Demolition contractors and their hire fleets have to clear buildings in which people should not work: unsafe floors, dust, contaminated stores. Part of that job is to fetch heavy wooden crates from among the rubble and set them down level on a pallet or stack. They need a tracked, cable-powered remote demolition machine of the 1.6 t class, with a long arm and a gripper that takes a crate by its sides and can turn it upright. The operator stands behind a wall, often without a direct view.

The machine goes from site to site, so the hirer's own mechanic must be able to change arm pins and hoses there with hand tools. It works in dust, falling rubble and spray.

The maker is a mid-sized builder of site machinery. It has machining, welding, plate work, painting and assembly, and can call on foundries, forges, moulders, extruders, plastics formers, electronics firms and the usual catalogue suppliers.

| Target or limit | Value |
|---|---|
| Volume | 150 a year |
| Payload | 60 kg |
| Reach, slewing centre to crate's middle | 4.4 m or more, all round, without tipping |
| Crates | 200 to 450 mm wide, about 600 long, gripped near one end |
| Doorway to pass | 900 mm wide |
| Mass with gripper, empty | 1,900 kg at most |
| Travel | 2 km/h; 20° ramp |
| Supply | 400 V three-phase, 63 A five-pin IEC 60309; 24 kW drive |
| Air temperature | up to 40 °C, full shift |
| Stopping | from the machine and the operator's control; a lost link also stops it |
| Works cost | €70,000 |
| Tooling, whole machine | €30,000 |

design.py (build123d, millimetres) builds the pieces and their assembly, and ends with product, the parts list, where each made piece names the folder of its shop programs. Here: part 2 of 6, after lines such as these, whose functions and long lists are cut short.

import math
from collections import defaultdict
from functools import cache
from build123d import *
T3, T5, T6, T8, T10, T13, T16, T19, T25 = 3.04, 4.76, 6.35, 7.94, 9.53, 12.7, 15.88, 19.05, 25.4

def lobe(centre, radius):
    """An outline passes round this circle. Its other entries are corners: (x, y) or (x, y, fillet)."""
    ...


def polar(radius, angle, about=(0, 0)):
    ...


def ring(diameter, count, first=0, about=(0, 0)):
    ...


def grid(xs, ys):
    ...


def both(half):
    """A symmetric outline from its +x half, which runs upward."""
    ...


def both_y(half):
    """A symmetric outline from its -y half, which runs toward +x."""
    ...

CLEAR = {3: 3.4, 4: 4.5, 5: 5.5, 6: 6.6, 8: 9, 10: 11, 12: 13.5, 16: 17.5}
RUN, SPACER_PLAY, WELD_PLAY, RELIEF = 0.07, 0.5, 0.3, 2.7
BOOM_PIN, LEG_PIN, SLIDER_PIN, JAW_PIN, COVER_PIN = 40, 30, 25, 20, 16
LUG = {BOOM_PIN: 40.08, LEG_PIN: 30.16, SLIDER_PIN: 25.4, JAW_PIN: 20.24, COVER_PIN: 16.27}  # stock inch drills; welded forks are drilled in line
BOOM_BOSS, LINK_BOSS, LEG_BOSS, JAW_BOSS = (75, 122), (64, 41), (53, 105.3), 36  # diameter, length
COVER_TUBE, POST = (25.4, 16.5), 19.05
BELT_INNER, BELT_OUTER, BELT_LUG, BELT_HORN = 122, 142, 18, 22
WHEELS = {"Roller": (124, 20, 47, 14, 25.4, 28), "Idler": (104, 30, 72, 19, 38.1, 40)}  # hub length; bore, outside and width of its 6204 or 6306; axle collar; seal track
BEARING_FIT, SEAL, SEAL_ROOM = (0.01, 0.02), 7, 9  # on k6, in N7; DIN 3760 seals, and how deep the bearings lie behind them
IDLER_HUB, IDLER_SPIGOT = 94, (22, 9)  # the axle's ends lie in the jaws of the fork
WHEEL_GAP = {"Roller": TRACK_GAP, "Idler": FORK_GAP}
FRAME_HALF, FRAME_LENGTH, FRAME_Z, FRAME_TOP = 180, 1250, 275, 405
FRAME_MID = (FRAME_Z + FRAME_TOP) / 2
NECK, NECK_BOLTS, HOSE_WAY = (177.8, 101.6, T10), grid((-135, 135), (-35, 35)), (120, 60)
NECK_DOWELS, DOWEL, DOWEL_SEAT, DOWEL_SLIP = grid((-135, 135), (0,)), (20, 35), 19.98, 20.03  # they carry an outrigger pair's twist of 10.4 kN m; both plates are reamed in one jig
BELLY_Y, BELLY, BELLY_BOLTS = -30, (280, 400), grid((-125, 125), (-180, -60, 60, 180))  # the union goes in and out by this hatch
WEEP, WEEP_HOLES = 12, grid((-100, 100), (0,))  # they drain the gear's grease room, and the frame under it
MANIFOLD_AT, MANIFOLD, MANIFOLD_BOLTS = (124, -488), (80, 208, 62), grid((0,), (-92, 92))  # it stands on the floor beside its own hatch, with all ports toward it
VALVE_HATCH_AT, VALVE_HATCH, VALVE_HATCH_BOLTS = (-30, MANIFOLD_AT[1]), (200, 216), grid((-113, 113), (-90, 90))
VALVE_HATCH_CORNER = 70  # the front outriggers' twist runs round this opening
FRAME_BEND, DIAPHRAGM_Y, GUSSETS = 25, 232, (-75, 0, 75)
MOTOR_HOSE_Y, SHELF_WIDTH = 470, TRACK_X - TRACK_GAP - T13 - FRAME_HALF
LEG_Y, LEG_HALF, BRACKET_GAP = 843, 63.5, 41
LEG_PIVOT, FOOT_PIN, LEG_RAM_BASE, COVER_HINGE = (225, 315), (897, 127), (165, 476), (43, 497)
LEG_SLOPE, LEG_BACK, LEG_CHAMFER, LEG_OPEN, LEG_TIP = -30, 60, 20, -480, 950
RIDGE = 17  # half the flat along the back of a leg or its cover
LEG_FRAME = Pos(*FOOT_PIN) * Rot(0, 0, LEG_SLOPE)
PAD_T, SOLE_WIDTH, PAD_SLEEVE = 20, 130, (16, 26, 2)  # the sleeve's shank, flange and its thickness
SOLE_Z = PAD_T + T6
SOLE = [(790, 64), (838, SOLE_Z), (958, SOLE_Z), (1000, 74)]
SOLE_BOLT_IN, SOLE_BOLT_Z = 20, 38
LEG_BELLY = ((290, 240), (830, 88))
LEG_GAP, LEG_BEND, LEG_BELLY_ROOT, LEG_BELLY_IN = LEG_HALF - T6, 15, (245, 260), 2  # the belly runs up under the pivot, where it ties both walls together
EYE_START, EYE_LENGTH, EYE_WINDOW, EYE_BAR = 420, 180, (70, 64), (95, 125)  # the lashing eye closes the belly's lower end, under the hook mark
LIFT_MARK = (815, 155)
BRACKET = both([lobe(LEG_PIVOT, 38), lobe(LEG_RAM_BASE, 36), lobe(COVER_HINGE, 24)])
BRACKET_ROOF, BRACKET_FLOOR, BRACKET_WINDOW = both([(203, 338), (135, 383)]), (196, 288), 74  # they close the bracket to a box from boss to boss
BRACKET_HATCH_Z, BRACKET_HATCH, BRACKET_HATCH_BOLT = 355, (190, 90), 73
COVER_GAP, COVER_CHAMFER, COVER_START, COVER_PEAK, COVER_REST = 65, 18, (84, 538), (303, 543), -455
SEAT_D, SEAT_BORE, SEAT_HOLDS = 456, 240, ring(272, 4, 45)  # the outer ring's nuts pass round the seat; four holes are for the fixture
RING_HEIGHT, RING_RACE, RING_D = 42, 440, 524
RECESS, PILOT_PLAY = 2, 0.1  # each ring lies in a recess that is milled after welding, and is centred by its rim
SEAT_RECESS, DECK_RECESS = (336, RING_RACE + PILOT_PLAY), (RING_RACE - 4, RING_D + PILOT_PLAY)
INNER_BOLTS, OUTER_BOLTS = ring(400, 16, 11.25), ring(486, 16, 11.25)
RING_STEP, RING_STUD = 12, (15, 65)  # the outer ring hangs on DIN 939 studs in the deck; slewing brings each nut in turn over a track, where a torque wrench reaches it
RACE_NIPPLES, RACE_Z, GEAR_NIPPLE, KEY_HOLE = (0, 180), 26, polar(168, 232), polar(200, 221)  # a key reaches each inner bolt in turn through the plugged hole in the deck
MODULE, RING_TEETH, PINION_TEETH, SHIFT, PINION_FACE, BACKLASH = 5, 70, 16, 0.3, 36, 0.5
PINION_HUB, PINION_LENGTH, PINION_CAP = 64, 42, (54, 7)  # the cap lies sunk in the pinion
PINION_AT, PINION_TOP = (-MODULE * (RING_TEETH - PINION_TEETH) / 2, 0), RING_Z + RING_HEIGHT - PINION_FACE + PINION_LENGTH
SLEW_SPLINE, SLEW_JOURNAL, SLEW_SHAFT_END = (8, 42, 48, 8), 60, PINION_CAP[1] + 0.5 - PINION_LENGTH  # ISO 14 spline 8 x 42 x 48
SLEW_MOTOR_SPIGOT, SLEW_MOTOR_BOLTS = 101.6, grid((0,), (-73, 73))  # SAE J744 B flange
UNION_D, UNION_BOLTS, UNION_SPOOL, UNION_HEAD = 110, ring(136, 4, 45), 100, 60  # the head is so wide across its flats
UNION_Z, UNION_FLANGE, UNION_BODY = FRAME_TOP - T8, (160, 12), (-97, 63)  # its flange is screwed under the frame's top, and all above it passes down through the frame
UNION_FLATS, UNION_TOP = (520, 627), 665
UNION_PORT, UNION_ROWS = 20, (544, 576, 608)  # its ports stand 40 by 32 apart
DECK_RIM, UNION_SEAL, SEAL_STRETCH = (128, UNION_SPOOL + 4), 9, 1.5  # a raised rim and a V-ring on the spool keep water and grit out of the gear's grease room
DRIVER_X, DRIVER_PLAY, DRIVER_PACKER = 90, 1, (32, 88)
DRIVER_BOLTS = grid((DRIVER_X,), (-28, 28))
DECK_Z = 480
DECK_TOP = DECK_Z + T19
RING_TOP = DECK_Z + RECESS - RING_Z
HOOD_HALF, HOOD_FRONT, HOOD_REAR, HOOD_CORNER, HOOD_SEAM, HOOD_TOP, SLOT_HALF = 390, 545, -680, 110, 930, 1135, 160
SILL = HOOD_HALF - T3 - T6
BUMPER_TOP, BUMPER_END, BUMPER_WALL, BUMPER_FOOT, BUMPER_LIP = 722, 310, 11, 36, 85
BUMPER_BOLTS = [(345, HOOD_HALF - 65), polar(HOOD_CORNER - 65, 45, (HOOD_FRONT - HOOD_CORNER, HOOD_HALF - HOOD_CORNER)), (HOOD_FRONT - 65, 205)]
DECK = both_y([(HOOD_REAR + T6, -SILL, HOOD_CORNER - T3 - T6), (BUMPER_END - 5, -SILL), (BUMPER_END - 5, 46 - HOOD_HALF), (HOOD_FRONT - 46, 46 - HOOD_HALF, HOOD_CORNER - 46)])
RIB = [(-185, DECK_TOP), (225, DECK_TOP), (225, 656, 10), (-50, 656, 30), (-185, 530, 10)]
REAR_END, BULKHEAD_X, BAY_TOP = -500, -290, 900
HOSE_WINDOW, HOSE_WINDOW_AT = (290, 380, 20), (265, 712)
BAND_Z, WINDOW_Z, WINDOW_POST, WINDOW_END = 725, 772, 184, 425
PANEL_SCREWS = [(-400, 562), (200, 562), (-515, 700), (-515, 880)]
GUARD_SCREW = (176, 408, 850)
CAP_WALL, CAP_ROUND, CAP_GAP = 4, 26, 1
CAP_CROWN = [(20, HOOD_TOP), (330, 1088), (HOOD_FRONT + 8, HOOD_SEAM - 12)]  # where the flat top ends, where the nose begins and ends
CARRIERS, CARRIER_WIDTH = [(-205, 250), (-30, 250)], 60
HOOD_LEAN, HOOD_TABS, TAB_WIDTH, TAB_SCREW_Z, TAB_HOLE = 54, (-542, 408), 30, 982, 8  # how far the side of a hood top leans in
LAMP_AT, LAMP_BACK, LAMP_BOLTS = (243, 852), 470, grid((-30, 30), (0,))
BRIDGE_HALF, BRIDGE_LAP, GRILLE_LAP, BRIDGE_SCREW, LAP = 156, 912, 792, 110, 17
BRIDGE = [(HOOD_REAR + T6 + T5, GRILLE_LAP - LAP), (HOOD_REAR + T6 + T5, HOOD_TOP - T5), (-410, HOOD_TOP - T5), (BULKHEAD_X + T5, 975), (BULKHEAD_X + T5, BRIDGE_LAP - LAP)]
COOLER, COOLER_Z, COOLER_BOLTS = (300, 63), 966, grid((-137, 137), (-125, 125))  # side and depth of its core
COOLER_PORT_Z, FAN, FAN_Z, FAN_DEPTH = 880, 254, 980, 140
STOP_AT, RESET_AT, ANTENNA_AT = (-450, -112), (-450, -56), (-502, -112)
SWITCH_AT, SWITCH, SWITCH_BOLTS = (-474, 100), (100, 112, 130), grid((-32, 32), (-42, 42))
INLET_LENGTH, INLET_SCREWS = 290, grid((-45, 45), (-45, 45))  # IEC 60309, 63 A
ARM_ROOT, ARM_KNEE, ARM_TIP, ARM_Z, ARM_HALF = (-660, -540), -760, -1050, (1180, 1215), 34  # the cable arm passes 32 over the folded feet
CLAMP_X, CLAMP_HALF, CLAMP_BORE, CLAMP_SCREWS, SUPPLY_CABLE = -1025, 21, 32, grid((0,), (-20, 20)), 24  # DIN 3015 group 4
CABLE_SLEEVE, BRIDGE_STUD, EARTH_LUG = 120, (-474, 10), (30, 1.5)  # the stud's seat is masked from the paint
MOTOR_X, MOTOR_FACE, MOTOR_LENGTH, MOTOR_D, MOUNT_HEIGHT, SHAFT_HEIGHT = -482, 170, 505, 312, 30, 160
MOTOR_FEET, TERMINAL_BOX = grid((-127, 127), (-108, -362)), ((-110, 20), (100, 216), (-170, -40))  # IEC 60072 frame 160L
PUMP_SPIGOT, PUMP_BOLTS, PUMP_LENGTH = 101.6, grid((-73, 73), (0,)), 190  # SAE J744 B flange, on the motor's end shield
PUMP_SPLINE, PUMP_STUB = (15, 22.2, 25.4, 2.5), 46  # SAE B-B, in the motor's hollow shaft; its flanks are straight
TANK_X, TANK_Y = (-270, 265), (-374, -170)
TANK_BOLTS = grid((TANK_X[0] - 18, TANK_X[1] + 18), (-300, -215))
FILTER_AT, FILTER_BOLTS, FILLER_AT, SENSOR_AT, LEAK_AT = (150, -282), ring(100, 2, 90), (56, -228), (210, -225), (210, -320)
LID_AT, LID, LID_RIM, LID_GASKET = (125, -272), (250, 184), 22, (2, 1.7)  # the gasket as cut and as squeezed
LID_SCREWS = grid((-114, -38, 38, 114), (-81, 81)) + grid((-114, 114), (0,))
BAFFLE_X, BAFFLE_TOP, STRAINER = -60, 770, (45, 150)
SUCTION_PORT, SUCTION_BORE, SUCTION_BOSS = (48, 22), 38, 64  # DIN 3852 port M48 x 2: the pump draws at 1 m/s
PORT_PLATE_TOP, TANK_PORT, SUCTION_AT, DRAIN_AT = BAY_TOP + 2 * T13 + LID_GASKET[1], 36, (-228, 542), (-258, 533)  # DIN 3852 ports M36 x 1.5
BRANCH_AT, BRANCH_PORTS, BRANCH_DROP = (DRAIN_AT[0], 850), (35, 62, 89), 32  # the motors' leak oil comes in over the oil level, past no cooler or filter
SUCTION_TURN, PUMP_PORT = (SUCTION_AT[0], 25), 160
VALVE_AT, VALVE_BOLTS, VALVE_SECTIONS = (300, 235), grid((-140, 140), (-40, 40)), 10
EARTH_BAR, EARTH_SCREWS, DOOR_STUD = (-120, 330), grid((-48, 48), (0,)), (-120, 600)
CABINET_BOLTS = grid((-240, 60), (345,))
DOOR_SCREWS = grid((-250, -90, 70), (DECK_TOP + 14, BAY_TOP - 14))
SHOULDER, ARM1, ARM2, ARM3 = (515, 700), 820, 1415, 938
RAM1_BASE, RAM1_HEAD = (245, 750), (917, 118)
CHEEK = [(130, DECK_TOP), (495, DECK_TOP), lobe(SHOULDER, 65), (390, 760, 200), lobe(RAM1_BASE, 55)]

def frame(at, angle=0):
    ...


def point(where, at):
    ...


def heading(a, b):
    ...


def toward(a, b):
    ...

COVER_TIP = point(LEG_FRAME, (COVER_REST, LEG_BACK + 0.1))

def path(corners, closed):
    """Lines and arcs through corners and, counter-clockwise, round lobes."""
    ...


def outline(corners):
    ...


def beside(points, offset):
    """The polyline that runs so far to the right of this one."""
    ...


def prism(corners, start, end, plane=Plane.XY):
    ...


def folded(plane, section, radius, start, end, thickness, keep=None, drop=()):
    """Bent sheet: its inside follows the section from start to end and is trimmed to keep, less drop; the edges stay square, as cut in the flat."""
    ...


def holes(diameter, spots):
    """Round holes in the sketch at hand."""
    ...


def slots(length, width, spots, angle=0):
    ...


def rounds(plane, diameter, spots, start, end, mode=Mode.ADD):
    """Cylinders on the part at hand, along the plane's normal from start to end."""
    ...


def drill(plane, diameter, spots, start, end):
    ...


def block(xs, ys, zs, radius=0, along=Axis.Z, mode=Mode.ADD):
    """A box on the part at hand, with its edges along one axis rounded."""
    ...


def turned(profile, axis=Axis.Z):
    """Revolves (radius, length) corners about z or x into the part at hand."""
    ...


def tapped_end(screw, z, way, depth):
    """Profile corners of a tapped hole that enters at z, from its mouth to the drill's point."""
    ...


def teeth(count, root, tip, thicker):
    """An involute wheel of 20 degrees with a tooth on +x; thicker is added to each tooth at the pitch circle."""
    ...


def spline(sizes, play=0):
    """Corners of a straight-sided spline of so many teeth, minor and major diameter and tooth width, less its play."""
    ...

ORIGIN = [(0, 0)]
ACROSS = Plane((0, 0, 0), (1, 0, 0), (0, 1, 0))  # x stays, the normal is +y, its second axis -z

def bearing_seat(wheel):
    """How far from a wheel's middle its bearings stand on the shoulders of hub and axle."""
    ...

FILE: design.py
@cache
def make_idler_disc():
    with BuildPart() as part:
        with BuildSketch():
            Circle(BELT_INNER)
            holes(IDLER_HUB + WELD_PLAY, ORIGIN)
            holes(30, ring(168, 6))
        extrude(amount=T25 / 2, both=True)
    return part.part


@cache
def make_axle(wheel):
    _, bore, _, _, collar, _ = WHEELS[wheel]
    r, seat, end = (bore + BEARING_FIT[0]) / 2, bearing_seat(wheel), WHEEL_GAP[wheel]
    half = [(collar / 2, seat), (r, seat), (r, end - 0.8), (r - 0.8, end)]
    if wheel == "Idler":
        spigot, tip = IDLER_SPIGOT[0] / 2, end + IDLER_SPIGOT[1]
        half += [(spigot, end), (spigot, tip - 0.8), (spigot - 0.8, tip)]
    half += tapped_end(10, half[-1][1], -1, 20)
    with BuildPart() as part:
        turned([*[(a, -z) for a, z in reversed(half)], *half])
    return part.part


# ---- Lower frame
@cache
def make_frame_shell():
    inner, top = FRAME_HALF - T8, FRAME_TOP - T8
    with BuildPart() as part:
        add(folded(Plane.XZ, [(-inner, FRAME_Z), (-inner, top), (inner, top), (inner, FRAME_Z)], FRAME_BEND, -FRAME_LENGTH / 2, FRAME_LENGTH / 2, T8))
        drill(Plane.XY, UNION_D + 1, ORIGIN, top - 1, FRAME_TOP)
        drill(Plane.XY, 8, UNION_BOLTS, top - 1, FRAME_TOP)
        drill(Plane.XY, WEEP, WEEP_HOLES, top - 1, FRAME_TOP)
    return part.part


@cache
def make_frame_floor():
    with BuildPart() as part:
        with BuildSketch():
            Rectangle(2 * (FRAME_HALF - T8), FRAME_LENGTH)
            with Locations((0, BELLY_Y)):
                RectangleRounded(BELLY[0] - 60, BELLY[1] - 20, 20, mode=Mode.SUBTRACT)
            holes(8, [(x, BELLY_Y + y) for x, y in BELLY_BOLTS])
            slots(310, 70, [(0, MOTOR_HOSE_Y)])
            with Locations(VALVE_HATCH_AT):
                RectangleRounded(*VALVE_HATCH, VALVE_HATCH_CORNER, mode=Mode.SUBTRACT)
                holes(8, VALVE_HATCH_BOLTS)
            with Locations(MANIFOLD_AT):
                holes(CLEAR[8], MANIFOLD_BOLTS)
        extrude(amount=T8)
    return part.part


@cache
def make_belly_plate():
    with BuildPart() as part:
        with BuildSketch():
            RectangleRounded(BELLY[0] + 4, BELLY[1] + 4, 15)
            holes(CLEAR[8], BELLY_BOLTS)
            holes(WEEP, [(x, y - BELLY_Y) for x, y in WEEP_HOLES])
        extrude(amount=T5)
    return part.part


@cache
def make_valve_hatch():
    with BuildPart() as part:
        with BuildSketch():
            RectangleRounded(VALVE_HATCH[0] + 60, VALVE_HATCH[1] + 24, 15)
            holes(CLEAR[8], VALVE_HATCH_BOLTS)
        extrude(amount=T5)
    return part.part


@cache
def make_leg_manifold():
    """Its ports face -x."""
    width, length, high = MANIFOLD
    with BuildPart() as part:
        block((-width / 2, width / 2), (-length / 2, length / 2), (0, high), 4)
        for y in (-72, -24, 24, 72):
            block((-23, 23), (y - 20, y + 20), (high, high + 34), 3)
        block((-37, -22), (-88, 88), (high + 12, high + 32), 3)  # wiring rail of the coils
        drill(Plane.XY, 8, MANIFOLD_BOLTS, 0, 18)
    return part.part


@cache
def make_frame_end(tapped):
    """The frame's end plate is tapped, and holds the dowels; the neck's flange slips onto them."""
    with BuildPart() as part:
        with BuildSketch():
            RectangleRounded(*((2 * FRAME_HALF - T8, FRAME_TOP - FRAME_Z + 12) if tapped else (330, FRAME_TOP - FRAME_Z)), 12)
            holes(16 if tapped else CLEAR[16], NECK_BOLTS)
            holes(DOWEL_SEAT if tapped else DOWEL_SLIP, NECK_DOWELS)
            slots(*HOSE_WAY, ORIGIN)
        extrude(amount=T19 if tapped else T16)
    return part.part


@cache
def ring_seat_blank():
    with BuildPart() as part:
        with BuildSketch():
            Circle(SEAT_D / 2)
            holes(SEAT_BORE, ORIGIN)
            holes(12, INNER_BOLTS)
            holes(CLEAR[6], SEAT_HOLDS)
        extrude(amount=T19)
    return part.part


def recess(diameters, z):
    """Cuts a slew ring's seat into the part at hand, from z upward."""
    inner, outer = (d / 2 for d in diameters)
    add(Solid.revolve(Plane.XZ * outline([(inner, z), (outer, z), (outer, z + RECESS), (inner, z + RECESS)]), 360, Axis.Z), mode=Mode.SUBTRACT)


@cache
def make_ring_seat():
    with BuildPart() as part:
        add(ring_seat_blank())
        recess(SEAT_RECESS, T19 - RECESS)
    return part.part


@cache
def make_seat_gusset():
    """Stands on the frame's bend and carries the seat's overhang to the side wall."""
    r = FRAME_BEND + T8
    with BuildPart() as part:
        with BuildSketch():
            add(outline([(FRAME_HALF - 16, FRAME_TOP), (FRAME_HALF - 16, FRAME_TOP - r - 6), (FRAME_HALF + 8, FRAME_TOP - r - 6), (FRAME_HALF + 30, FRAME_TOP - 10), (FRAME_HALF + 30, FRAME_TOP)]))
            add(outline([(0, FRAME_Z), (FRAME_HALF, FRAME_Z), (FRAME_HALF, FRAME_TOP, r), (0, FRAME_TOP)]), mode=Mode.SUBTRACT)
        extrude(amount=T16 / 2, both=True)
    return part.part


@cache
def make_diaphragm():
    """Keeps the frame square, before and behind the slew ring; the hoses pass through it."""
    half, low, high = FRAME_HALF - T8, FRAME_Z + T8, FRAME_TOP - T8
    with BuildPart() as part:
        with BuildSketch():
            add(outline(both([(half, low), (half, high, FRAME_BEND + 0.5)])))
            slots(230, 62, [(0, FRAME_MID)])
        extrude(amount=T10 / 2, both=True)
    return part.part


# ---- Outriggers
@cache
def make_bracket_plate(outer):
    mirrored = lambda p: [p, (-p[0], p[1])]
    with BuildPart() as part:
        with BuildSketch():
            add(outline(BRACKET))
            holes(LEG_BOSS[0] + WELD_PLAY, mirrored(LEG_PIVOT))
            holes(LUG[LEG_PIN], mirrored(LEG_RAM_BASE))
            holes(COVER_TUBE[0] + WELD_PLAY, mirrored(COVER_HINGE))
            slots(*((112, 64) if outer else HOSE_WAY), [(0, BRACKET_HATCH_Z if outer else FRAME_MID)])
            if outer:
                holes(10, mirrored((BRACKET_HATCH_BOLT, BRACKET_HATCH_Z)))
        extrude(amount=T10)
    return part.part


@cache
def make_bracket_roof():
    with BuildPart() as part:
        add(folded(Plane.XY, BRACKET_ROOF, 15, -BRACKET_GAP, BRACKET_GAP, T6))
        for x in (-BRACKET_WINDOW, BRACKET_WINDOW):  # for the leg cylinders' hoses
            block((x - 24, x + 24), (FRAME_MID, FRAME_TOP), (-22, 22), 10, Axis.Y, Mode.SUBTRACT)
    return part.part


@cache
def make_bracket_hatch():
    with BuildPart() as part:
        with BuildSketch():
            RectangleRounded(*BRACKET_HATCH, 38)
            holes(CLEAR[10], grid((-BRACKET_HATCH_BOLT, BRACKET_HATCH_BOLT), (0,)))
        extrude(amount=T3)
    return part.part


def ridge(half, top, chamfer, depth):
    """The inside of a channel with chamfered shoulders, as (height, across)."""
    return [(-depth, -half), (top - chamfer, -half), (top, -RIDGE), (top, RIDGE), (top - chamfer, half), (-depth, half)]


@cache
def make_leg_shell():
    side = [lobe(LEG_PIVOT, 42), (*LEG_BELLY[0], 60), (*LEG_BELLY[1], 10), (848, SOLE_Z), (LEG_TIP, SOLE_Z), (LEG_TIP, 300), point(LEG_FRAME, (LEG_OPEN, 90)), (*point(LEG_FRAME, (LEG_OPEN, 8)), 10), (237, 425, 18)]
    x, y = LIFT_MARK
    with BuildPart() as part:
        add(folded(Plane(LEG_FRAME * Plane.YZ.location), ridge(LEG_GAP, LEG_BACK - T6, LEG_CHAMFER, 260), LEG_BEND, -800, 150, T6, prism(side, -100, 100)))
        drill(Plane.XY, LUG[LEG_PIN], [LEG_PIVOT, FOOT_PIN], -100, 100)
        with BuildSketch():  # the hook that marks the eye is cut through
            with BuildLine() as hook:
                tip = Line((x - 16, y + 20), (x - 29, y + 20))
                bowl = JernArc(tip @ 1, tip % 1, 11.5, 205)
                TangentArc(bowl @ 1, LIFT_MARK, tangent=bowl % 1)
            SlotArc(hook.wire(), 7)
            with Locations(LIFT_MARK):
                Circle(8)
        extrude(amount=100, both=True, mode=Mode.SUBTRACT)
    return part.part


@cache
def make_leg_belly():
    edge = [LEG_BELLY_ROOT, LEG_BELLY[0], point(toward(*LEG_BELLY), (EYE_START, 0))]
    with BuildPart() as part:
        add(folded(Plane.XY, beside(edge, -LEG_BELLY_IN - T6), LEG_BEND, -LEG_GAP, LEG_GAP, T6))
    return part.part


@cache
def make_lashing_eye():
    """A hook goes through the window and round the bar, 10 kN at most; the fork beyond stiffens the ankle, and lets the grease gun reach the rod's eye."""
    (length, width), (near, far) = EYE_WINDOW, EYE_BAR
    with BuildPart() as part:
        with BuildSketch():
            add(outline(both_y([(0, -LEG_GAP), (EYE_LENGTH, -LEG_GAP), (EYE_LENGTH, -width / 2), (far, -width / 2, 25)])))
            with Locations((near - length / 2, 0)):
                RectangleRounded(length, width, 25, mode=Mode.SUBTRACT)
        extrude(amount=T13)
    return part.part


@cache
def make_leg_tip():
    slant = math.cos(math.radians(LEG_SLOPE))
    top = FOOT_PIN[1] + (LEG_BACK - T6) / slant + (LEG_TIP - FOOT_PIN[0]) * math.tan(math.radians(LEG_SLOPE)) - 0.3
    with BuildPart() as part:
        with BuildSketch():
            add(outline(both([(LEG_GAP, SOLE_Z), (LEG_GAP, top - LEG_CHAMFER / slant, LEG_BEND + 3), (RIDGE, top, LEG_BEND + 3)])))
        extrude(amount=T5)
    return part.part


def sole_bolts():
    """A frame on the sole's top at each pad bolt, z into the air."""
    ends = [(SOLE[0], SOLE[1], 1), (SOLE[3], SOLE[2], -1)]
    return [toward(a, b) * Pos(SOLE_BOLT_IN, 0, z) * Rot(-90 * s, 0, 0) for a, b, s in ends for z in (-SOLE_BOLT_Z, SOLE_BOLT_Z)]


@cache
def make_sole():
    with BuildPart() as part:
        add(folded(Plane.XY, SOLE, 15, -SOLE_WIDTH / 2, SOLE_WIDTH / 2, T6))
        for at in sole_bolts():
            drill(Plane(at), CLEAR[10], ORIGIN, -T6 - 1, 1)
    return part.part


@cache
def make_foot_pad():
    with BuildPart() as part:
        add(folded(Plane.XY, beside(SOLE, T6), 15 + T6, -SOLE_WIDTH / 2, SOLE_WIDTH / 2, PAD_T))
        for at in sole_bolts():
            drill(Plane(at), PAD_SLEEVE[0] - 0.5, ORIGIN, -SOLE_Z - 1, 0)  # the rubber grips its sleeves
    return part.part


@cache
def make_pad_sleeve():
    """Lets the pad's bolt clamp on steel."""
    (shank, flange, lip), b = PAD_SLEEVE, CLEAR[10] / 2
    with BuildPart() as part:
        turned([(b, 0), (shank / 2 - 0.6, 0), (shank / 2, 0.6), (shank / 2, PAD_T), (flange / 2, PAD_T), (flange / 2, PAD_T + lip - 0.4), (flange / 2 - 0.4, PAD_T + lip), (b, PAD_T + lip)])
    return part.part


def cover_mitre(drop):
    """A point on the seam between the cover's roof and nose, so far under its peak."""
    return polar(drop, (heading(COVER_START, COVER_PEAK) + heading(COVER_PEAK, COVER_TIP)) / 2 - 90, COVER_PEAK)


@cache
def make_cover_roof_a():
    """The side toward +z is the outer one; the inner side is cut higher, for the hoses."""
    at = toward(COVER_START, COVER_PEAK)
    side = [lobe(COVER_HINGE, 17), (163, 468, 20), (197, 440, 20), cover_mitre(127), cover_mitre(-20), point(at, (0, 20)), point(at, (0, -COVER_CHAMFER - 6))]
    notch = [(100, 400), (330, 400), (330, 468), (100, 456)]
    with BuildPart() as part:
        add(folded(Plane(at * Plane.YZ.location), ridge(COVER_GAP, 0, COVER_CHAMFER, 200), 6, -100, 300, T3, prism(side, -100, 100), [prism(notch, -100, 0)]))
        drill(Plane.XY, LUG[COVER_PIN], [COVER_HINGE], -100, 100)
    return part.part


@cache
def make_cover_nose_a():
    at = toward(COVER_PEAK, COVER_TIP)
    length = math.dist(COVER_PEAK, COVER_TIP)
    side = [cover_mitre(127), (425, 372, 15), (496, 366, 12), point(at, (length, -COVER_CHAMFER - 8)), point(at, (length, 20)), cover_mitre(-20)]
    notch = [(250, 350), (540, 350), point(at, (length - 60, -COVER_CHAMFER - 12)), point(at, (length - 85, -COVER_CHAMFER - 12)), (425, 424, 10), (346, 468, 15), (250, 464)]
    with BuildPart() as part:
        add(folded(Plane(at * Plane.YZ.location), ridge(COVER_GAP, 0, COVER_CHAMFER, 200), 6, -100, 300, T3, prism(side, -100, 100), [prism(notch, -100, 0)]))
    return part.part


@cache
def make_cover_roof_b():
    return mirror(make_cover_roof_a(), Plane.XY)


@cache
def make_cover_nose_b():
    return mirror(make_cover_nose_a(), Plane.XY)


# ---- Slew joint
@cache
def make_slew_inner_ring():
    pitch, r = MODULE * RING_TEETH / 2, RING_RACE / 2
    with BuildPart() as part:
        turned([(160, 0), (r, 0), (r, RACE_Z - 6), (r + 6, RACE_Z), (r, RACE_Z + 6), (r, RING_HEIGHT), (160, RING_HEIGHT)])
        gaps = teeth(RING_TEETH, pitch - MODULE * (0.9 - SHIFT), pitch + MODULE * (1.25 + SHIFT), 2 * SHIFT * MODULE * math.tan(math.radians(20)))
        extrude(gaps, amount=RING_HEIGHT, dir=(0, 0, 1), mode=Mode.SUBTRACT)
        drill(Plane.XY, CLEAR[12], INNER_BOLTS, 0, RING_HEIGHT)
    return part.part


@cache
def make_slew_outer_ring():
    r, top = RING_RACE / 2 + 0.05, RING_TOP
    with BuildPart() as part:
        turned([(r, RING_STEP), (RING_D / 2 - 2, RING_STEP), (RING_D / 2, RING_STEP + 2), (RING_D / 2, top), (r, top), (r, RACE_Z + 6), (r + 6, RACE_Z), (r, RACE_Z - 6)])
        drill(Plane.XY, CLEAR[12], OUTER_BOLTS, RING_STEP, top)
        for angle in RACE_NIPPLES:
            drill(Plane.YZ.rotated((0, 0, angle)), 6, [(0, RACE_Z)], RING_D / 2 - 10, RING_D / 2)
    return part.part


def make_pinion_blank(bore):
    tip, r, hub, end = MODULE * (PINION_TEETH / 2 + 1 + SHIFT), SLEW_SPLINE[1] / 2 + 0.8, PINION_HUB / 2, PINION_LENGTH
    pocket, depth = PINION_CAP[0] / 2 + 0.5, PINION_CAP[1]
    with BuildPart() as part:
        turned([(pocket + 0.5, 0), (tip - 1, 0), (tip, 1), (tip, PINION_FACE - 1), (tip - 1, PINION_FACE), (hub, PINION_FACE), (hub, end - 1), (hub - 1, end), (r, end), (bore / 2, end - r + bore / 2), (bore / 2, depth), (pocket, depth), (pocket, 0.5)])
    return part.part


@cache
def make_slew_pinion():
    pitch = MODULE * PINION_TEETH / 2
    with BuildPart() as part:
        add(make_pinion_blank(SLEW_SPLINE[1]))
        root = pitch - MODULE * (1.25 - SHIFT)
        wheel = teeth(PINION_TEETH, root, pitch + MODULE * (1 + SHIFT) + 0.2, 2 * SHIFT * MODULE * math.tan(math.radians(20)) - BACKLASH)
        wheel = wheel.fillet_2d(2, [v for v in wheel.vertices() if Vector(v).length < root + 0.01])
        extrude(wheel, amount=2 * PINION_FACE, both=True, mode=Mode.INTERSECT)
        add(prism(spline(SLEW_SPLINE), 0, PINION_LENGTH), mode=Mode.SUBTRACT)
    return part.part


@cache
def make_slew_motor():
    """Orbital motor with spring brake and crossover valves; its flange lies on z = 0, and its bearing nose reaches through the deck to the pinion."""
    nose = PINION_TOP + 1 - DECK_TOP
    with BuildPart() as part:
        with BuildSketch():
            add(outline([lobe((0, -73), 15), lobe((0, 0), 58), lobe((0, 73), 15), lobe((0, 0), 58)]))
            holes(CLEAR[12], SLEW_MOTOR_BOLTS)
        extrude(amount=16)
        turned([(0, nose), (SLEW_MOTOR_SPIGOT / 2 - 1, nose), (SLEW_MOTOR_SPIGOT / 2, nose + 1), (SLEW_MOTOR_SPIGOT / 2, 16), (56, 16), (56, 90), (48, 96), (48, 150), (54, 150), (54, 225), (48, 232), (0, 232)])
        block((-92, -40), (-38, 38), (100, 170), 5, Axis.X)
        drill(Plane.XY, SLEW_JOURNAL + 0.1, ORIGIN, nose, 80.5)
    return part.part


@cache
def make_slew_shaft():
    """Its shoulder lies on z = 0; it ends short of the cap, which so clamps the pinion."""
    r, end, top = (SLEW_SPLINE[1] - 0.04) / 2, SLEW_SHAFT_END, DECK_TOP - PINION_TOP + 80
    with BuildPart() as part:
        turned([(5, end), (r - 1, end), (r, end + 1), (r, 0), (SLEW_JOURNAL / 2, 0), (SLEW_JOURNAL / 2, top), (0, top), (0, end + 26), (5, end + 26)])
        add(prism(spline(SLEW_SPLINE, 0.1), end + 1, 0))
        drill(Plane.XY, 10, ORIGIN, end, end + 26)
    return part.part


@cache
def make_union_body():
    """The top of its flange lies on z = 0."""
    r, (flange, thick), (foot, top) = UNION_D / 2, UNION_FLANGE, UNION_BODY
    with BuildPart() as part:
        turned([(0, foot), (r, foot), (r, -thick), (flange / 2, -thick), (flange / 2, 0), (r, 0), (r, top - 2), (r - 2, top), (35.05, top), (35.05, foot + 14), (40, foot + 14), (40, foot + 8), (0, foot + 8)])
        drill(Plane.XY, CLEAR[8], UNION_BOLTS, -thick, 0)
    return part.part


@cache
def make_union_spool():
    """A thrust ring at its foot keeps it in the body; it is round where the V-ring sits."""
    (foot, neck), (low, high, top) = UNION_BODY, [z - UNION_Z for z in (*UNION_FLATS, UNION_TOP)]
    with BuildPart() as part:
        turned([(0, foot + 8.5), (39, foot + 8.5), (39, foot + 13.8), (35, foot + 13.8), (35, neck + 0.5), (UNION_SPOOL / 2, neck + 0.5), (UNION_SPOOL / 2, high), (22, high), (22, top), (0, top)])
        for s in (1, -1):
            block((-UNION_SPOOL, UNION_SPOOL), sorted((s * UNION_HEAD / 2, s * UNION_SPOOL)), (low, high), mode=Mode.SUBTRACT)
    return part.part


@cache
def make_union_seal():
    """It is stretched onto the spool, and its lip lies on z = 0."""
    r = UNION_SPOOL / 2
    with BuildPart() as part:
        turned([(r - SEAL_STRETCH, 2.4), (r, 2.4), (r + 6.4, 0), (r + 7, 0), (r + 7, 1), (r + 2.6, 3.4), (r + 6, 4), (r + 4, UNION_SEAL), (r - SEAL_STRETCH, UNION_SEAL)])
    return part.part


@cache
def make_driver_packer():
    """Lifts the union's driver over the V-ring."""
    with BuildPart() as part:
        with BuildSketch():
            with Locations((DRIVER_X, 0)):
                RectangleRounded(*DRIVER_PACKER, 8)
            holes(CLEAR[8], DRIVER_BOLTS)
        extrude(amount=T25)
    return part.part


@cache
def make_union_driver():
    """A loose fork: it turns the spool by its flats, and lets it find its own centre."""
    jaw, throat = UNION_HEAD / 2 + DRIVER_PLAY, UNION_SPOOL / 2 + 4
    with BuildPart() as part:
        with BuildSketch():
            add(outline(both_y([(throat, -jaw, 4), (-40, -jaw, 3), (-40, -62, 8), (60, -62, 8), (DRIVER_X + DRIVER_PACKER[0] / 2, -DRIVER_PACKER[1] / 2, 8)])))
            holes(CLEAR[8], DRIVER_BOLTS)
        extrude(amount=T5)
    return part.part


# ---- Turret
def motor_feet():
    return [(MOTOR_X + x, MOTOR_FACE + y) for x, y in MOTOR_FEET]


def earth_screws():
    return [(EARTH_BAR[0] + x, EARTH_BAR[1] + y) for x, y in EARTH_SCREWS]


@cache
def deck_blank():
    """As cut and drilled, with stock in the slew motor's bore."""
    mirrored = lambda spots: [(x, s * y) for x, y in spots for s in (1, -1)]
    with BuildPart() as part:
        with BuildSketch():
            add(outline(DECK))
            holes(DECK_RIM[1], ORIGIN)
            holes(SLEW_MOTOR_SPIGOT - 2, [PINION_AT])
            holes(12, [(PINION_AT[0] + x, y) for x, y in SLEW_MOTOR_BOLTS])
            holes(12, motor_feet() + OUTER_BOLTS)
            holes(10, TANK_BOLTS + [(VALVE_AT[0] + x, VALVE_AT[1] + y) for x, y in VALVE_BOLTS])
            holes(8, DRIVER_BOLTS + CABINET_BOLTS)
            holes(6, [*earth_screws(), GEAR_NIPPLE])
            holes(22, [KEY_HOLE])
            holes(CLEAR[10], mirrored(BUMPER_BOLTS))
        extrude(amount=T19)
    return part.part


@cache
def make_deck():
    with BuildPart() as part:
        add(deck_blank())
        recess(DECK_RECESS, 0)
        drill(Plane.XY, SLEW_MOTOR_SPIGOT + PILOT_PLAY, [PINION_AT], 0, T19)
    return part.part


@cache
def make_cheek():
    with BuildPart() as part:
        with BuildSketch():
            add(outline(CHEEK))
            holes(LUG[BOOM_PIN], [SHOULDER, RAM1_BASE])
            slots(170, 100, [(320, 590)])  # hose way
        extrude(amount=T25)
    return part.part


@cache
def make_deck_rib():
    """Carries a cheek's moment across the slew ring"""
    with BuildPart() as part:
        with BuildSketch():
            add(outline(RIB))
            with Locations((0, UNION_ROWS[1])):
                RectangleRounded(84, 92, 12, mode=Mode.SUBTRACT)
        extrude(amount=T13)
    return part.part


@cache
def make_slot_wall():
    with BuildPart() as part:
        with BuildSketch():
            add(outline([(BULKHEAD_X, DECK_TOP), (HOOD_FRONT - 46, DECK_TOP), (HOOD_FRONT - T3, DECK_TOP + 50), (HOOD_FRONT - T3, HOOD_SEAM), (BULKHEAD_X, HOOD_SEAM)]))
            slots(130, 70, [(SHOULDER[0] + 30, SHOULDER[1])])  # the way for the shoulder pin
            holes(72, [SUCTION_AT])
            with Locations(HOSE_WINDOW_AT):
                RectangleRounded(*HOSE_WINDOW, mode=Mode.SUBTRACT)
        extrude(amount=T5)
    return part.part

@cache
def make_edge_trim():
    """Clips over the rim of a slot wall's window, so that hoses and cables can't chafe"""
    wall, lip = 1.5, 8
    with BuildPart() as part:
        with BuildSketch(Plane.XY.offset(-wall)):
            RectangleRounded(*[v + k * lip for v, k in zip(HOSE_WINDOW, (2, 2, 1))])
            RectangleRounded(*[v - k * wall for v, k in zip(HOSE_WINDOW, (2, 2, 1))], mode=Mode.SUBTRACT)
        extrude(amount=T5 + 2 * wall)
        with BuildSketch():
            Rectangle(500, 500)
            RectangleRounded(*HOSE_WINDOW, mode=Mode.SUBTRACT)
        extrude(amount=T5, mode=Mode.SUBTRACT)
    return part.part


@cache
def make_bulkhead():
    with BuildPart() as part:
        with BuildSketch():
            add(outline(both([(SLOT_HALF, DECK_TOP), (SLOT_HALF, HOOD_SEAM)])))
            holes(CLEAR[8], grid((-BRIDGE_SCREW, BRIDGE_SCREW), (BRIDGE_LAP,)))
            slots(280, 90, [(0, 815)])  # cooling air
            slots(106, 64, [(97, SUCTION_AT[1])])  # for the suction hose
        extrude(amount=T5)
    return part.part


@cache
def make_sill():
    with BuildPart() as part:
        with BuildSketch():
            add(outline([(REAR_END, DECK_Z), (BUMPER_END - 5, DECK_Z), (BUMPER_END - 5, 580), (REAR_END, 580)]))
            holes(6, PANEL_SCREWS[:2])
            holes(16, DOOR_SCREWS[::2])  # for the driver
        extrude(amount=T6)
    return part.part


@cache
def make_rear_panel():
    x = HOOD_REAR + T6
    with BuildPart() as part:
        add(folded(Plane.XY, [(REAR_END, -SILL), (x, -SILL), (x, SILL), (REAR_END, SILL)], HOOD_CORNER - T3 - T6, DECK_Z, HOOD_SEAM, T6))
        drill(Plane.XZ, 6, PANEL_SCREWS[2:], -400, 400)
        with BuildSketch(Plane.YZ.offset(HOOD_REAR)):
            with Locations(*grid((-BRIDGE_SCREW, BRIDGE_SCREW), (GRILLE_LAP,))):
                Circle(CLEAR[8] / 2)
            with Locations((0, HOOD_SEAM)):
                RectangleRounded(2 * BRIDGE_HALF - 8, 2 * (HOOD_SEAM - GRILLE_LAP - LAP), 10)  # for the cooler's grille
        extrude(amount=T6, mode=Mode.SUBTRACT)
    return part.part


def hood_corner(inset, start, end):
    """The front left corner in plan, so far inside the hood's skin."""
    return [(HOOD_FRONT - inset, start), (HOOD_FRONT - inset, HOOD_HALF - inset), (end, HOOD_HALF - inset)]


def bumper_body():
    """The casting before it is drilled."""
    high, wall, lip, foot = BUMPER_TOP - DECK_TOP, BUMPER_WALL, BUMPER_LIP, BUMPER_FOOT
    section = outline([(1 - lip, 0), (3, 0, foot - 1), (4, foot), (0, high), (-wall, high), (-4 - wall, foot, 10), (-lip, foot)])
    start, centre = SLOT_HALF + T5 + 0.5, Vector(HOOD_FRONT - HOOD_CORNER, HOOD_HALF - HOOD_CORNER)
    front = Pos(HOOD_FRONT, centre.Y, DECK_TOP) * (Plane.XZ * section)
    upright = Axis(centre, (0, 0, 1))
    with BuildPart() as part:
        add(Solid.extrude(front, (0, start - centre.Y, 0)))
        add(Solid.revolve(front, 90, upright))
        add(Solid.extrude(front.rotate(upright, 90), (BUMPER_END - centre.X, 0, 0)))
        add(prism([(BUMPER_END - 1, DECK_TOP - 1), (BUMPER_END + 1, DECK_TOP - 1), (BUMPER_END, DECK_TOP + foot), (BUMPER_END + 1, 560), (WINDOW_END, BUMPER_TOP + 1), (BUMPER_END - 1, BUMPER_TOP + 1)], -400, -200, Plane.XZ), mode=Mode.SUBTRACT)
        add(prism([(start - 1, DECK_TOP - 1), (start + 1, DECK_TOP - 1), (start, DECK_TOP + foot), (start + 4, BUMPER_TOP + 1), (start - 1, BUMPER_TOP + 1)], 400, 600, Plane.YZ), mode=Mode.SUBTRACT)
    return part.part


@cache
def make_bumper_left():
    with BuildPart() as part:
        add(bumper_body())
        drill(Plane.XY, 10, BUMPER_BOLTS, DECK_TOP - 1, DECK_TOP + BUMPER_FOOT + 1)
    return part.part


@cache
def make_bumper_right():
    return mirror(make_bumper_left(), Plane.XZ)


@cache
def make_side_panel_left():
    side = [(REAR_END - 30, 545, 10), (BUMPER_END - 14, 545, 10), (WINDOW_END - 4, BAND_Z), (600, BAND_Z), (600, HOOD_SEAM), (REAR_END - 30, HOOD_SEAM)]
    window = Solid.make_box(200, 300, 200, Plane((WINDOW_END, WINDOW_POST, WINDOW_Z)))
    with BuildPart() as part:
        add(folded(Plane.XY, hood_corner(T3, SLOT_HALF, -600), HOOD_CORNER - T3, 500, 1000, T3, prism(side, -400, 0, Plane.XZ), [window]))
        drill(Plane.XZ, CLEAR[6], [*PANEL_SCREWS, GUARD_SCREW[1:]], -400, -380)
        drill(Plane.YZ, CLEAR[6], [GUARD_SCREW[::2]], HOOD_FRONT - 10, HOOD_FRONT + 1)
    return part.part


@cache
def make_side_panel_right():
    with BuildPart() as part:
        add(make_side_panel_left().mirror(Plane.XZ))
        with BuildSketch(Plane.XZ.offset(HOOD_HALF - T3)):
            with Locations(*grid((MOTOR_X + 72,), range(594, 830, 18))):
                SlotOverall(170, 12)  # inlet of the motor's fan
        extrude(amount=T3, mode=Mode.SUBTRACT)
    return part.part


@cache
def make_lamp_guard_left():
    slats = [Solid.make_box(200, 300, 21, Plane((WINDOW_END + 4, WINDOW_POST + 6, WINDOW_Z + 10 + 28 * k))) for k in range(5)]
    with BuildPart() as part:
        add(folded(Plane.XY, hood_corner(T3 + T6, SLOT_HALF + T5, WINDOW_END - 35), HOOD_CORNER - T3 - T6, BAND_Z + 20, HOOD_SEAM - 1, T6, None, slats))
        drill(Plane.XZ, 6, [GUARD_SCREW[1:]], -400, -370)
        drill(Plane.YZ, 6, [GUARD_SCREW[::2]], HOOD_FRONT - 10, HOOD_FRONT + 1)
    return part.part


@cache
def make_lamp_guard_right():
    return mirror(make_lamp_guard_left(), Plane.XZ)


@cache
def make_lamp_plate():
    reach = LAMP_AT[0] - SLOT_HALF - T5
    with BuildPart() as part:
        with BuildSketch():
            add(outline([(-reach, -55), (50, -30, 10), (50, 30, 10), (-reach, 55)]))
            holes(CLEAR[8], LAMP_BOLTS)
            holes(16, ORIGIN)
        extrude(amount=T5)
    return part.part


@cache
def make_lamp_body():
    with BuildPart() as part:
        block((-52, 52), (-52, 52), (0, 52), 12)
        block((-46, 46), (-46, 46), (48, 52), 8, mode=Mode.SUBTRACT)
        drill(Plane.XY, 8, LAMP_BOLTS, 0, 20)
    return part.part


@cache
def make_lamp_lens():
    with BuildPart() as part:
        block((-46, 46), (-46, 46), (48, 54), 8)
        with Locations(*[(x, y, 50) for x, y in grid((-28, 0, 28), (-28, 0, 28))]):
            Sphere(9, arc_size1=0, align=(Align.CENTER, Align.CENTER, Align.MIN))
    return part.part


def hood_form(inset, below=0):
    """The left hood top as a solid, so far inside its skin and run on so far under its rim."""
    def plan(z):
        up = (z - HOOD_SEAM) / (HOOD_TOP - HOOD_SEAM)
        inner, outer, front, rear = SLOT_HALF - 1 + 11 * up + inset, HOOD_HALF - HOOD_LEAN * up - 1.03 * inset, HOOD_FRONT - 40 * up - 1.02 * inset, HOOD_REAR + 24 * up + inset
        return Pos(0, 0, z) * path([(rear, inner, 32 - inset), (front, inner, 32 - inset), (front, outer, HOOD_CORNER - 1.02 * inset), (rear, outer, HOOD_CORNER - 3 - 1.02 * inset)], True)

    flat, brow, chin = CAP_CROWN
    crown = beside([(-800, HOOD_TOP), (flat[0] + 70, flat[1]), (brow[0] + 70, brow[1] - 8), (chin[0] + 60, chin[1] - 40)], inset)
    side = [(-800, 700), (crown[3][0], 700), crown[3], (*crown[2], 330 - inset), (*crown[1], 750 - inset), crown[0]]
    body = Solid.make_loft([plan(HOOD_SEAM - below), plan(HOOD_TOP + 10)], ruled=True).intersect(prism(side, -500, 0, Plane.XZ)).solids()[0]
    tops = [f for f in body.faces() if f.normal_at().Z > 0.5]
    brim = [e for f in tops for e in f.edges() if sum(e.is_same(k) for g in tops for k in g.edges()) == 1]
    return body.fillet(CAP_ROUND - inset, brim)


def tab_seat(x):
    """A plane on the inside of the left hood top's flank, at a tab's screw: x forward, z outward."""
    rise = HOOD_TOP - HOOD_SEAM
    return Plane((x, HOOD_HALF - HOOD_LEAN * (TAB_SCREW_Z - HOOD_SEAM) / rise, TAB_SCREW_Z), (1, 0, 0), (0, rise, HOOD_LEAN)).offset(-CAP_WALL)


@cache
def make_hood_tab():
    seat = tab_seat(0)
    screw, up = seat.origin, -seat.y_dir
    heel, tip = screw + up * (SILL - screw.Y) / up.Y, screw + up * 16
    with BuildPart() as part:
        add(folded(Plane.YZ, beside([(SILL, HOOD_SEAM - 35), (SILL, heel.Z), (tip.Y, tip.Z)], -T6), 8, -TAB_WIDTH / 2, TAB_WIDTH / 2, T6))
        drill(seat, 6, ORIGIN, -T6 - 1, 1)
    return part.part


@cache
def make_hood_top_left():
    with BuildPart() as part:
        add(hood_form(0, -CAP_GAP))
        add(hood_form(CAP_WALL, 5), mode=Mode.SUBTRACT)
        drill(Plane.XY, CLEAR[6], CARRIERS, HOOD_TOP - 10, HOOD_TOP + 1)
        for x in HOOD_TABS:  # wide holes let the plastic grow
            drill(tab_seat(x), TAB_HOLE, ORIGIN, -1, CAP_WALL + 1)
    return part.part


@cache
def make_hood_top_right():
    return mirror(make_hood_top_left(), Plane.XZ)


@cache
def make_hood_carrier():
    top = HOOD_TOP - CAP_WALL - BAY_TOP - T6
    with BuildPart() as part:
        add(folded(Plane.XZ, [(20, T6), (-32, T6), (-32, top), (20, top)], 8, -CARRIER_WIDTH / 2, CARRIER_WIDTH / 2, T6))
        drill(Plane.XY, 6, ORIGIN, top - 1, top + T6 + 1)
    return part.part


@cache
def make_bridge():
    """The cooler lies against the grille in its back and blows out through it, so that outside air is drawn in by its slope, the side slots and the lamp guards, past motor and cabinet"""
    top = (HOOD_TOP - T5 - 1, HOOD_TOP + 1)
    slope = Plane(Plane.XZ.location * toward(*BRIDGE[2:4]) * Pos(math.dist(*BRIDGE[2:4]) / 2, 0) * Rot(-90, 0, 0))
    with BuildPart() as part:
        add(folded(Plane.XZ, BRIDGE, 10, -BRIDGE_HALF, BRIDGE_HALF, T5))
        with BuildSketch(Plane.YZ.offset(HOOD_REAR + T6)):
            with Locations(*grid((-63, 63), range(COOLER_Z - 132, COOLER_Z + 111, 22))):
                RectangleRounded(118, 16, 4)
            with Locations(*[(x, COOLER_Z + y) for x, y in COOLER_BOLTS], *grid((-BRIDGE_SCREW, BRIDGE_SCREW), (GRILLE_LAP,))):
                Circle(CLEAR[8] / 2)
        extrude(amount=T5, mode=Mode.SUBTRACT)
        with BuildSketch(slope):
            with GridLocations(22, 140, 7, 2):
                RectangleRounded(16, 130, 4)
        extrude(amount=T5, mode=Mode.SUBTRACT)
        drill(Plane.YZ, CLEAR[8], grid((-BRIDGE_SCREW, BRIDGE_SCREW), (BRIDGE_LAP,)), BULKHEAD_X, BULKHEAD_X + 20)
        drill(Plane.XY, CLEAR[6], [point(frame(SWITCH_AT), p) for p in SWITCH_BOLTS], *top)
        drill(Plane.XY, 22.5, [STOP_AT, RESET_AT, ANTENNA_AT], *top)
        drill(Plane.XY, 32, [SWITCH_AT], *top)
        drill(Plane.XY, 6, [BRIDGE_STUD], *top)
    return part.part


@cache
def make_oil_cooler():
    half, depth, fan = COOLER[0] / 2, COOLER[1], [(0, FAN_Z - COOLER_Z)]
    with BuildPart() as part:
        block((-half, half), (-half, half), (0, depth), 6)
        for y in range(-132, 133, 12):
            block((-124, 124), (y - 2, y + 2), (0, 8), mode=Mode.SUBTRACT)
        rounds(Plane.XY, FAN + 14, fan, depth, FAN_DEPTH - 25)
        drill(Plane.XY, FAN, fan, depth + 18, FAN_DEPTH)
        rounds(Plane.XY, 104, fan, depth + 18, FAN_DEPTH)
        drill(Plane.XY, 8, COOLER_BOLTS, 0, 16)
    return part.part


@cache
def make_cable_arm():
    (heel, toe), (low, high) = ARM_ROOT, ARM_Z
    side = [(ARM_TIP, low, 8), (ARM_KNEE, low, 40), (heel, HOOD_TOP), (toe, HOOD_TOP), (toe, high + 10), (ARM_TIP, high + 10)]
    with BuildPart() as part:
        add(folded(Plane.YZ, both([(ARM_HALF, HOOD_TOP - 10), (ARM_HALF, high - T5)]), 9, ARM_TIP - 10, toe + 10, T5, prism(side, -100, 100, Plane.XZ)))
        drill(Plane((CLAMP_X, 0, high)), CLEAR[6], CLAMP_SCREWS, -T5 - 1, 1)
    return part.part


@cache
def make_cable_clamp():
    """One half, parted on z = 0."""
    with BuildPart() as part:
        block((-15, 15), (-29, 29), (0, CLAMP_HALF), 4)
        drill(Plane.YZ, CLAMP_BORE, ORIGIN, -15, 15)
        drill(Plane.XY, CLEAR[6], CLAMP_SCREWS, 0, CLAMP_HALF)
    return part.part


@cache
def make_cable_sleeve():
    """The clamp squeezes it onto the cable; its tail, toward -x, spreads the bend."""
    bore, r = SUPPLY_CABLE / 2, CLAMP_BORE / 2 + 0.5
    with BuildPart() as part:
        turned([(bore, -CABLE_SLEEVE), (bore + 1.5, -CABLE_SLEEVE), (r + 2, -16), (r, -16), (r, 16), (r + 2, 16), (r + 2, 22), (bore + 2, 22), (bore, 18)], Axis.X)
    return part.part


@cache
def make_main_switch():
    """Stands on z = 0, with the inlet's seat behind and its handle in front."""
    x, y, z = (v / 2 for v in SWITCH)
    with BuildPart() as part:
        block((-x, x), (-y, y), (0, 2 * z), 3)
        block((x, x + 8), (-34, 34), (z - 34, z + 34), 6, Axis.X)
        rounds(Plane.YZ, 56, [(0, z)], x + 8, x + 18)
        block((x + 18, x + 36), (-7, 7), (z - 28, z + 28), 5, Axis.X)
        drill(Plane.XZ, 8, [(x + 27, z + 16)], -7, 7)  # for the padlock
        drill(Plane.YZ, 74, [(0, z)], -x, 32 - x)
        drill(Plane.YZ, 6, [(a, z + b) for a, b in INLET_SCREWS], -x, 14 - x)
        drill(Plane.XY, 34, ORIGIN, 0, 20)
        drill(Plane.XY, 6, SWITCH_BOLTS, 0, 14)
    return part.part


@cache
def make_supply_inlet():
    """IEC 60309 inlet, 63 A, five pins, with the cable's connector and locking ring; +z is rearward."""
    with BuildPart() as part:
        turned([(0, -30), (36, -30), (36, 0), (44, 0), (44, 40), (57, 40), (57, 70), (48, 70), (48, 190), (40, 230), (28, 250), (28, INLET_LENGTH - 10), (20, INLET_LENGTH), (0, INLET_LENGTH)])
        block((-55, 55), (-55, 55), (0, 8), 8)
        drill(Plane.XY, CLEAR[6], INLET_SCREWS, 0, 8)
    return part.part


@cache
def make_stop_button():
    with BuildPart() as part:
        turned([(0, -45), (9, -45), (9, -12), (11, -12), (11, 0), (17, 0), (17, 12), (10, 12), (10, 22), (20, 22), (20, 30), (12, 36), (0, 37)])
    return part.part


@cache
def make_reset_button():
    with BuildPart() as part:
        turned([(0, -45), (9, -45), (9, -12), (11, -12), (11, 0), (15, 0), (15, 12), (12, 12), (12, 10), (0, 10)])
    return part.part


@cache
def make_antenna():
    with BuildPart() as part:
        turned([(0, -12), (11, -12), (11, 0), (16, 0), (14, 16), (6, 24), (5, 70), (0, 72)])
    return part.part


@cache
def make_gland():
    """M32 cable gland."""
    with BuildPart() as part:
        turned([(12.5, -10), (16, -10), (16, 0), (18, 0), (18, 20), (14.5, 26), (12.5, 26)])
        add(prism(ring(42, 6), 0, 6))
        drill(Plane.XY, 25, ORIGIN, -10, 26)
    return part.part


# ---- Power unit, each along z from the motor's flange face; -y is down
@cache
def make_electric_motor():
    r, core, end, (front, rear) = MOTOR_D / 2, MOTOR_D / 2 - 24, -MOTOR_LENGTH, [y for _, y in MOTOR_FEET[:2]]
    with BuildPart() as part:
        turned([(0, end), (r - 35, end), (r, end + 35), (r, end + 95), (core, end + 95), (core, -20), (100, 0), (PUMP_SPIGOT / 2 + 0.05, 0), (PUMP_SPIGOT / 2 + 0.05, -10), (25.05, -10), (25.05, -79.5), (82.5, -79.5), (82.5, -340.5), (25.05, -340.5), (25.05, -400.5), (0, -400.5)])
        with BuildSketch(Plane.XY.offset(-40)):
            with PolarLocations(r - 14, 19, -45, 285):
                Rectangle(28, 5)
        extrude(amount=end + 140)
        block(*TERMINAL_BOX, 12, Axis.Y)
        for x in (-1, 1):
            block(sorted((x * 60, x * 150)), (-SHAFT_HEIGHT, 20 - SHAFT_HEIGHT), (rear - 25, front + 25))
            block(sorted((x * 60, x * 80)), (-SHAFT_HEIGHT, -95), (rear - 25, front + 25))
        drill(ACROSS, CLEAR[12], [(x, -y) for x, y in MOTOR_FEET], -SHAFT_HEIGHT, 20 - SHAFT_HEIGHT)
        drill(Plane.XY, 12, PUMP_BOLTS, -26, 0)
    return part.part


@cache
def make_motor_shaft():
    """With its rotor; the pump's shaft plugs into it."""
    with BuildPart() as part:
        turned([(0, -400), (25, -400), (25, -340), (82, -340), (82, -80), (25, -80), (25, -11), (0, -11)])
        add(prism(spline(PUMP_SPLINE), -PUMP_STUB - 2, 0), mode=Mode.SUBTRACT)
    return part.part


@cache
def make_pump():
    level = SUCTION_AT[1] - DECK_TOP - MOUNT_HEIGHT - SHAFT_HEIGHT
    with BuildPart() as part:
        with BuildSketch():
            add(outline([lobe((-73, 0), 16), lobe((0, 0), 60), lobe((73, 0), 16), lobe((0, 0), 60)]))
            holes(CLEAR[12], PUMP_BOLTS)
        extrude(amount=14)
        turned([(0, -9), (PUMP_SPIGOT / 2, -9), (PUMP_SPIGOT / 2, 14), (0, 14)])
        block((-58, 58), (-72, 72), (14, 130), 30)
        block((-75, 75), (-68, 68), (130, PUMP_LENGTH), 14)
        block((-30, 30), (68, 112), (70, 170), 5)  # load-sensing regulator
        rounds(ACROSS, 54, [(0, -PUMP_PORT)], level - 26, -68)  # inlet elbow
        add(Solid.make_cylinder(23, 55, Plane((0, level, PUMP_PORT), z_dir=(MOTOR_X - SUCTION_TURN[0], 0, SUCTION_TURN[1] - MOTOR_FACE - PUMP_PORT))))
        drill(Plane.XY, PUMP_SPLINE[2] + 0.1, ORIGIN, -9, 150.5)
        drill(Plane.XY, 81, ORIGIN, 49.5, 120.5)
    return part.part


@cache
def make_pump_shaft():
    """With its cylinder block."""
    r = PUMP_SPLINE[2] / 2
    with BuildPart() as part:
        turned([(0, -11), (r, -11), (r, 50), (40, 50), (40, 120), (r, 120), (r, 150), (0, 150)])
        add(prism(spline(PUMP_SPLINE, 0.06), -PUMP_STUB, -11))
    return part.part


@cache
def make_motor_mount():
    with BuildPart() as part:
        turned([(0, -16), (6, -16), (6, 0), (30, 0), (30, 3), (26, 8), (26, MOUNT_HEIGHT - 8), (30, MOUNT_HEIGHT - 3), (30, MOUNT_HEIGHT), (6, MOUNT_HEIGHT), (6, MOUNT_HEIGHT - 18), (0, MOUNT_HEIGHT - 18)])
    return part.part


# ---- Tank, valves and cabinet
@cache
def make_tank_floor():
    with BuildPart() as part:
        with BuildSketch():
            add(outline([(TANK_X[0] - 33, TANK_Y[0] - 4, 8), (TANK_X[1] + 33, TANK_Y[0] - 4, 8), (TANK_X[1] + 33, TANK_Y[1] + 4, 8), (TANK_X[0] - 33, TANK_Y[1] + 4, 8)]))
            holes(CLEAR[10], TANK_BOLTS)
        extrude(amount=T5)
    return part.part


def tank_section():
    return [(TANK_X[0] + T5, DECK_TOP + T5), (TANK_X[0] + T5, BAY_TOP - T5), (TANK_X[1] - T5, BAY_TOP - T5), (TANK_X[1] - T5, DECK_TOP + T5)]


@cache
def make_tank_shell():
    with BuildPart() as part:
        add(folded(Plane.XZ, tank_section(), 10, -TANK_Y[1], -TANK_Y[0], T5))
        with BuildSketch(Plane((*LID_AT, BAY_TOP))):
            RectangleRounded(*[v - 2 * LID_RIM for v in LID], 10)
        extrude(amount=-T5, mode=Mode.SUBTRACT)
        drill(Plane.YZ, TANK_PORT + 1, [DRAIN_AT, BRANCH_AT], TANK_X[1] - 10, TANK_X[1] + 1)
    return part.part


@cache
def make_lid_rim(hole, thickness):
    """The gasket, or the tapped frame; this is seal-welded onto the tank's top, which closes its holes."""
    with BuildPart() as part:
        with BuildSketch():
            RectangleRounded(*LID, 10)
            RectangleRounded(*[v - 2 * LID_RIM for v in LID], 10, mode=Mode.SUBTRACT)
            holes(hole, LID_SCREWS)
        extrude(amount=thickness)
    return part.part


@cache
def make_port_plate():
    """The tank's lid; the tank is washed out through its opening before it goes on."""
    with BuildPart() as part:
        with BuildSketch():
            with Locations(LID_AT):
                RectangleRounded(*LID, 10)
            holes(CLEAR[6], [point(frame(LID_AT), p) for p in LID_SCREWS])
            holes(72, [FILTER_AT])
            holes(8, [point(frame(FILTER_AT), p) for p in FILTER_BOLTS])
            holes(32, [FILLER_AT])
            holes(22, [SENSOR_AT, LEAK_AT])
        extrude(amount=T13)
    return part.part


@cache
def make_baffle():
    """A weir between return and suction; its cut corners let both sides drain."""
    right, left, floor = TANK_Y[0] + T3, TANK_Y[1] - T3, DECK_TOP + T5
    with BuildPart() as part:
        with BuildSketch():
            add(outline([(right + 30, floor), (left - 30, floor), (left, floor + 30), (left, BAFFLE_TOP), (right, BAFFLE_TOP), (right, floor + 30)]))
        extrude(amount=T3)
    return part.part


@cache
def make_tank_boss():
    with BuildPart() as part:
        with BuildSketch():
            Circle(28)
            holes(TANK_PORT, ORIGIN)
        extrude(amount=T16)
    return part.part


@cache
def make_tank_side(inner):
    a, b, c, d = tank_section()
    with BuildPart() as part:
        with BuildSketch():
            add(outline([a, d, (*c, 10.5), (*b, 10.5)]))
            if inner:
                holes(SUCTION_PORT[0] + 1, [SUCTION_AT])
        extrude(amount=T3)
    return part.part


@cache
def make_return_filter():
    with BuildPart() as part:
        with BuildSketch():
            add(outline([lobe((0, -50), 12), lobe((0, 0), 44), lobe((0, 50), 12), lobe((0, 0), 44)]))
            holes(CLEAR[8], FILTER_BOLTS)
        extrude(amount=10)
        turned([(0, -230), (14, -230), (14, -170), (35, -160), (35, 10), (38, 10), (38, 66), (30, 74), (0, 74)])
        rounds(Plane.YZ, 36, [(0, 36)], -56, -30)
    return part.part


@cache
def make_filler_cap():
    with BuildPart() as part:
        turned([(0, -60), (13, -60), (13, -12), (16, -12), (16, 0), (22, 0), (22, 14), (35, 14), (35, 46), (28, 54), (0, 54)])
    return part.part


@cache
def make_oil_sensor():
    with BuildPart() as part:
        turned([(0, -200), (9, -200), (9, -175), (4, -175), (4, -12), (11, -12), (11, 0), (16, 0), (16, 12), (10, 12), (10, 40), (0, 40)])
    return part.part


@cache
def make_port_fitting(thread, length, across, bore, reach):
    """A hose nipple, or without a bore a plug; it seals under its collar."""
    with BuildPart() as part:
        turned([(0, -length), (thread / 2, -length), (thread / 2, 0), (across / 2 + 1, 0), (across / 2 + 1, 4), (bore / 2 + 3, 4), (bore / 2 + 3, reach), (0, reach)])
        add(prism(ring(across / math.cos(math.pi / 6), 6), 4, 16))
        if bore:
            drill(Plane.XY, bore, ORIGIN, -length, reach)
    return part.part


@cache
def make_suction_nipple():
    """A coarse screen, as a piston pump wants: the return filter cleans the oil. It passes through the port, and so comes out for cleaning."""
    (across, length), (port, thread) = STRAINER, SUCTION_PORT
    with BuildPart() as part:
        add(make_port_fitting(port, thread, 55, SUCTION_BORE, 50))
        rounds(Plane.XY, across, ORIGIN, -thread - length, -thread)
        drill(Plane.XY, across - 3, ORIGIN, 3 - thread - length, -thread)
        for angle in range(0, 180, 30):
            add(Rot(0, 0, angle) * prism(both([(across, -3), (across, 3)]), 8 - thread - length, -8 - thread), mode=Mode.SUBTRACT)
    return part.part


@cache
def make_leak_branch():
    """Gathers three leak oil hoses, which come from -y."""
    with BuildPart() as part:
        add(make_port_fitting(TANK_PORT, 18, 41, 0, 16))
        block((-14, 14), (-14, 14), (16, BRANCH_PORTS[-1] + 14), 3)
        rounds(Plane.XZ, 14, grid((0,), BRANCH_PORTS), 0, BRANCH_DROP)
        drill(Plane.XZ, 6, grid((0,), BRANCH_PORTS), 0, BRANCH_DROP)
        drill(Plane.XY, 16, ORIGIN, -18, BRANCH_PORTS[-1] + 6)
    return part.part
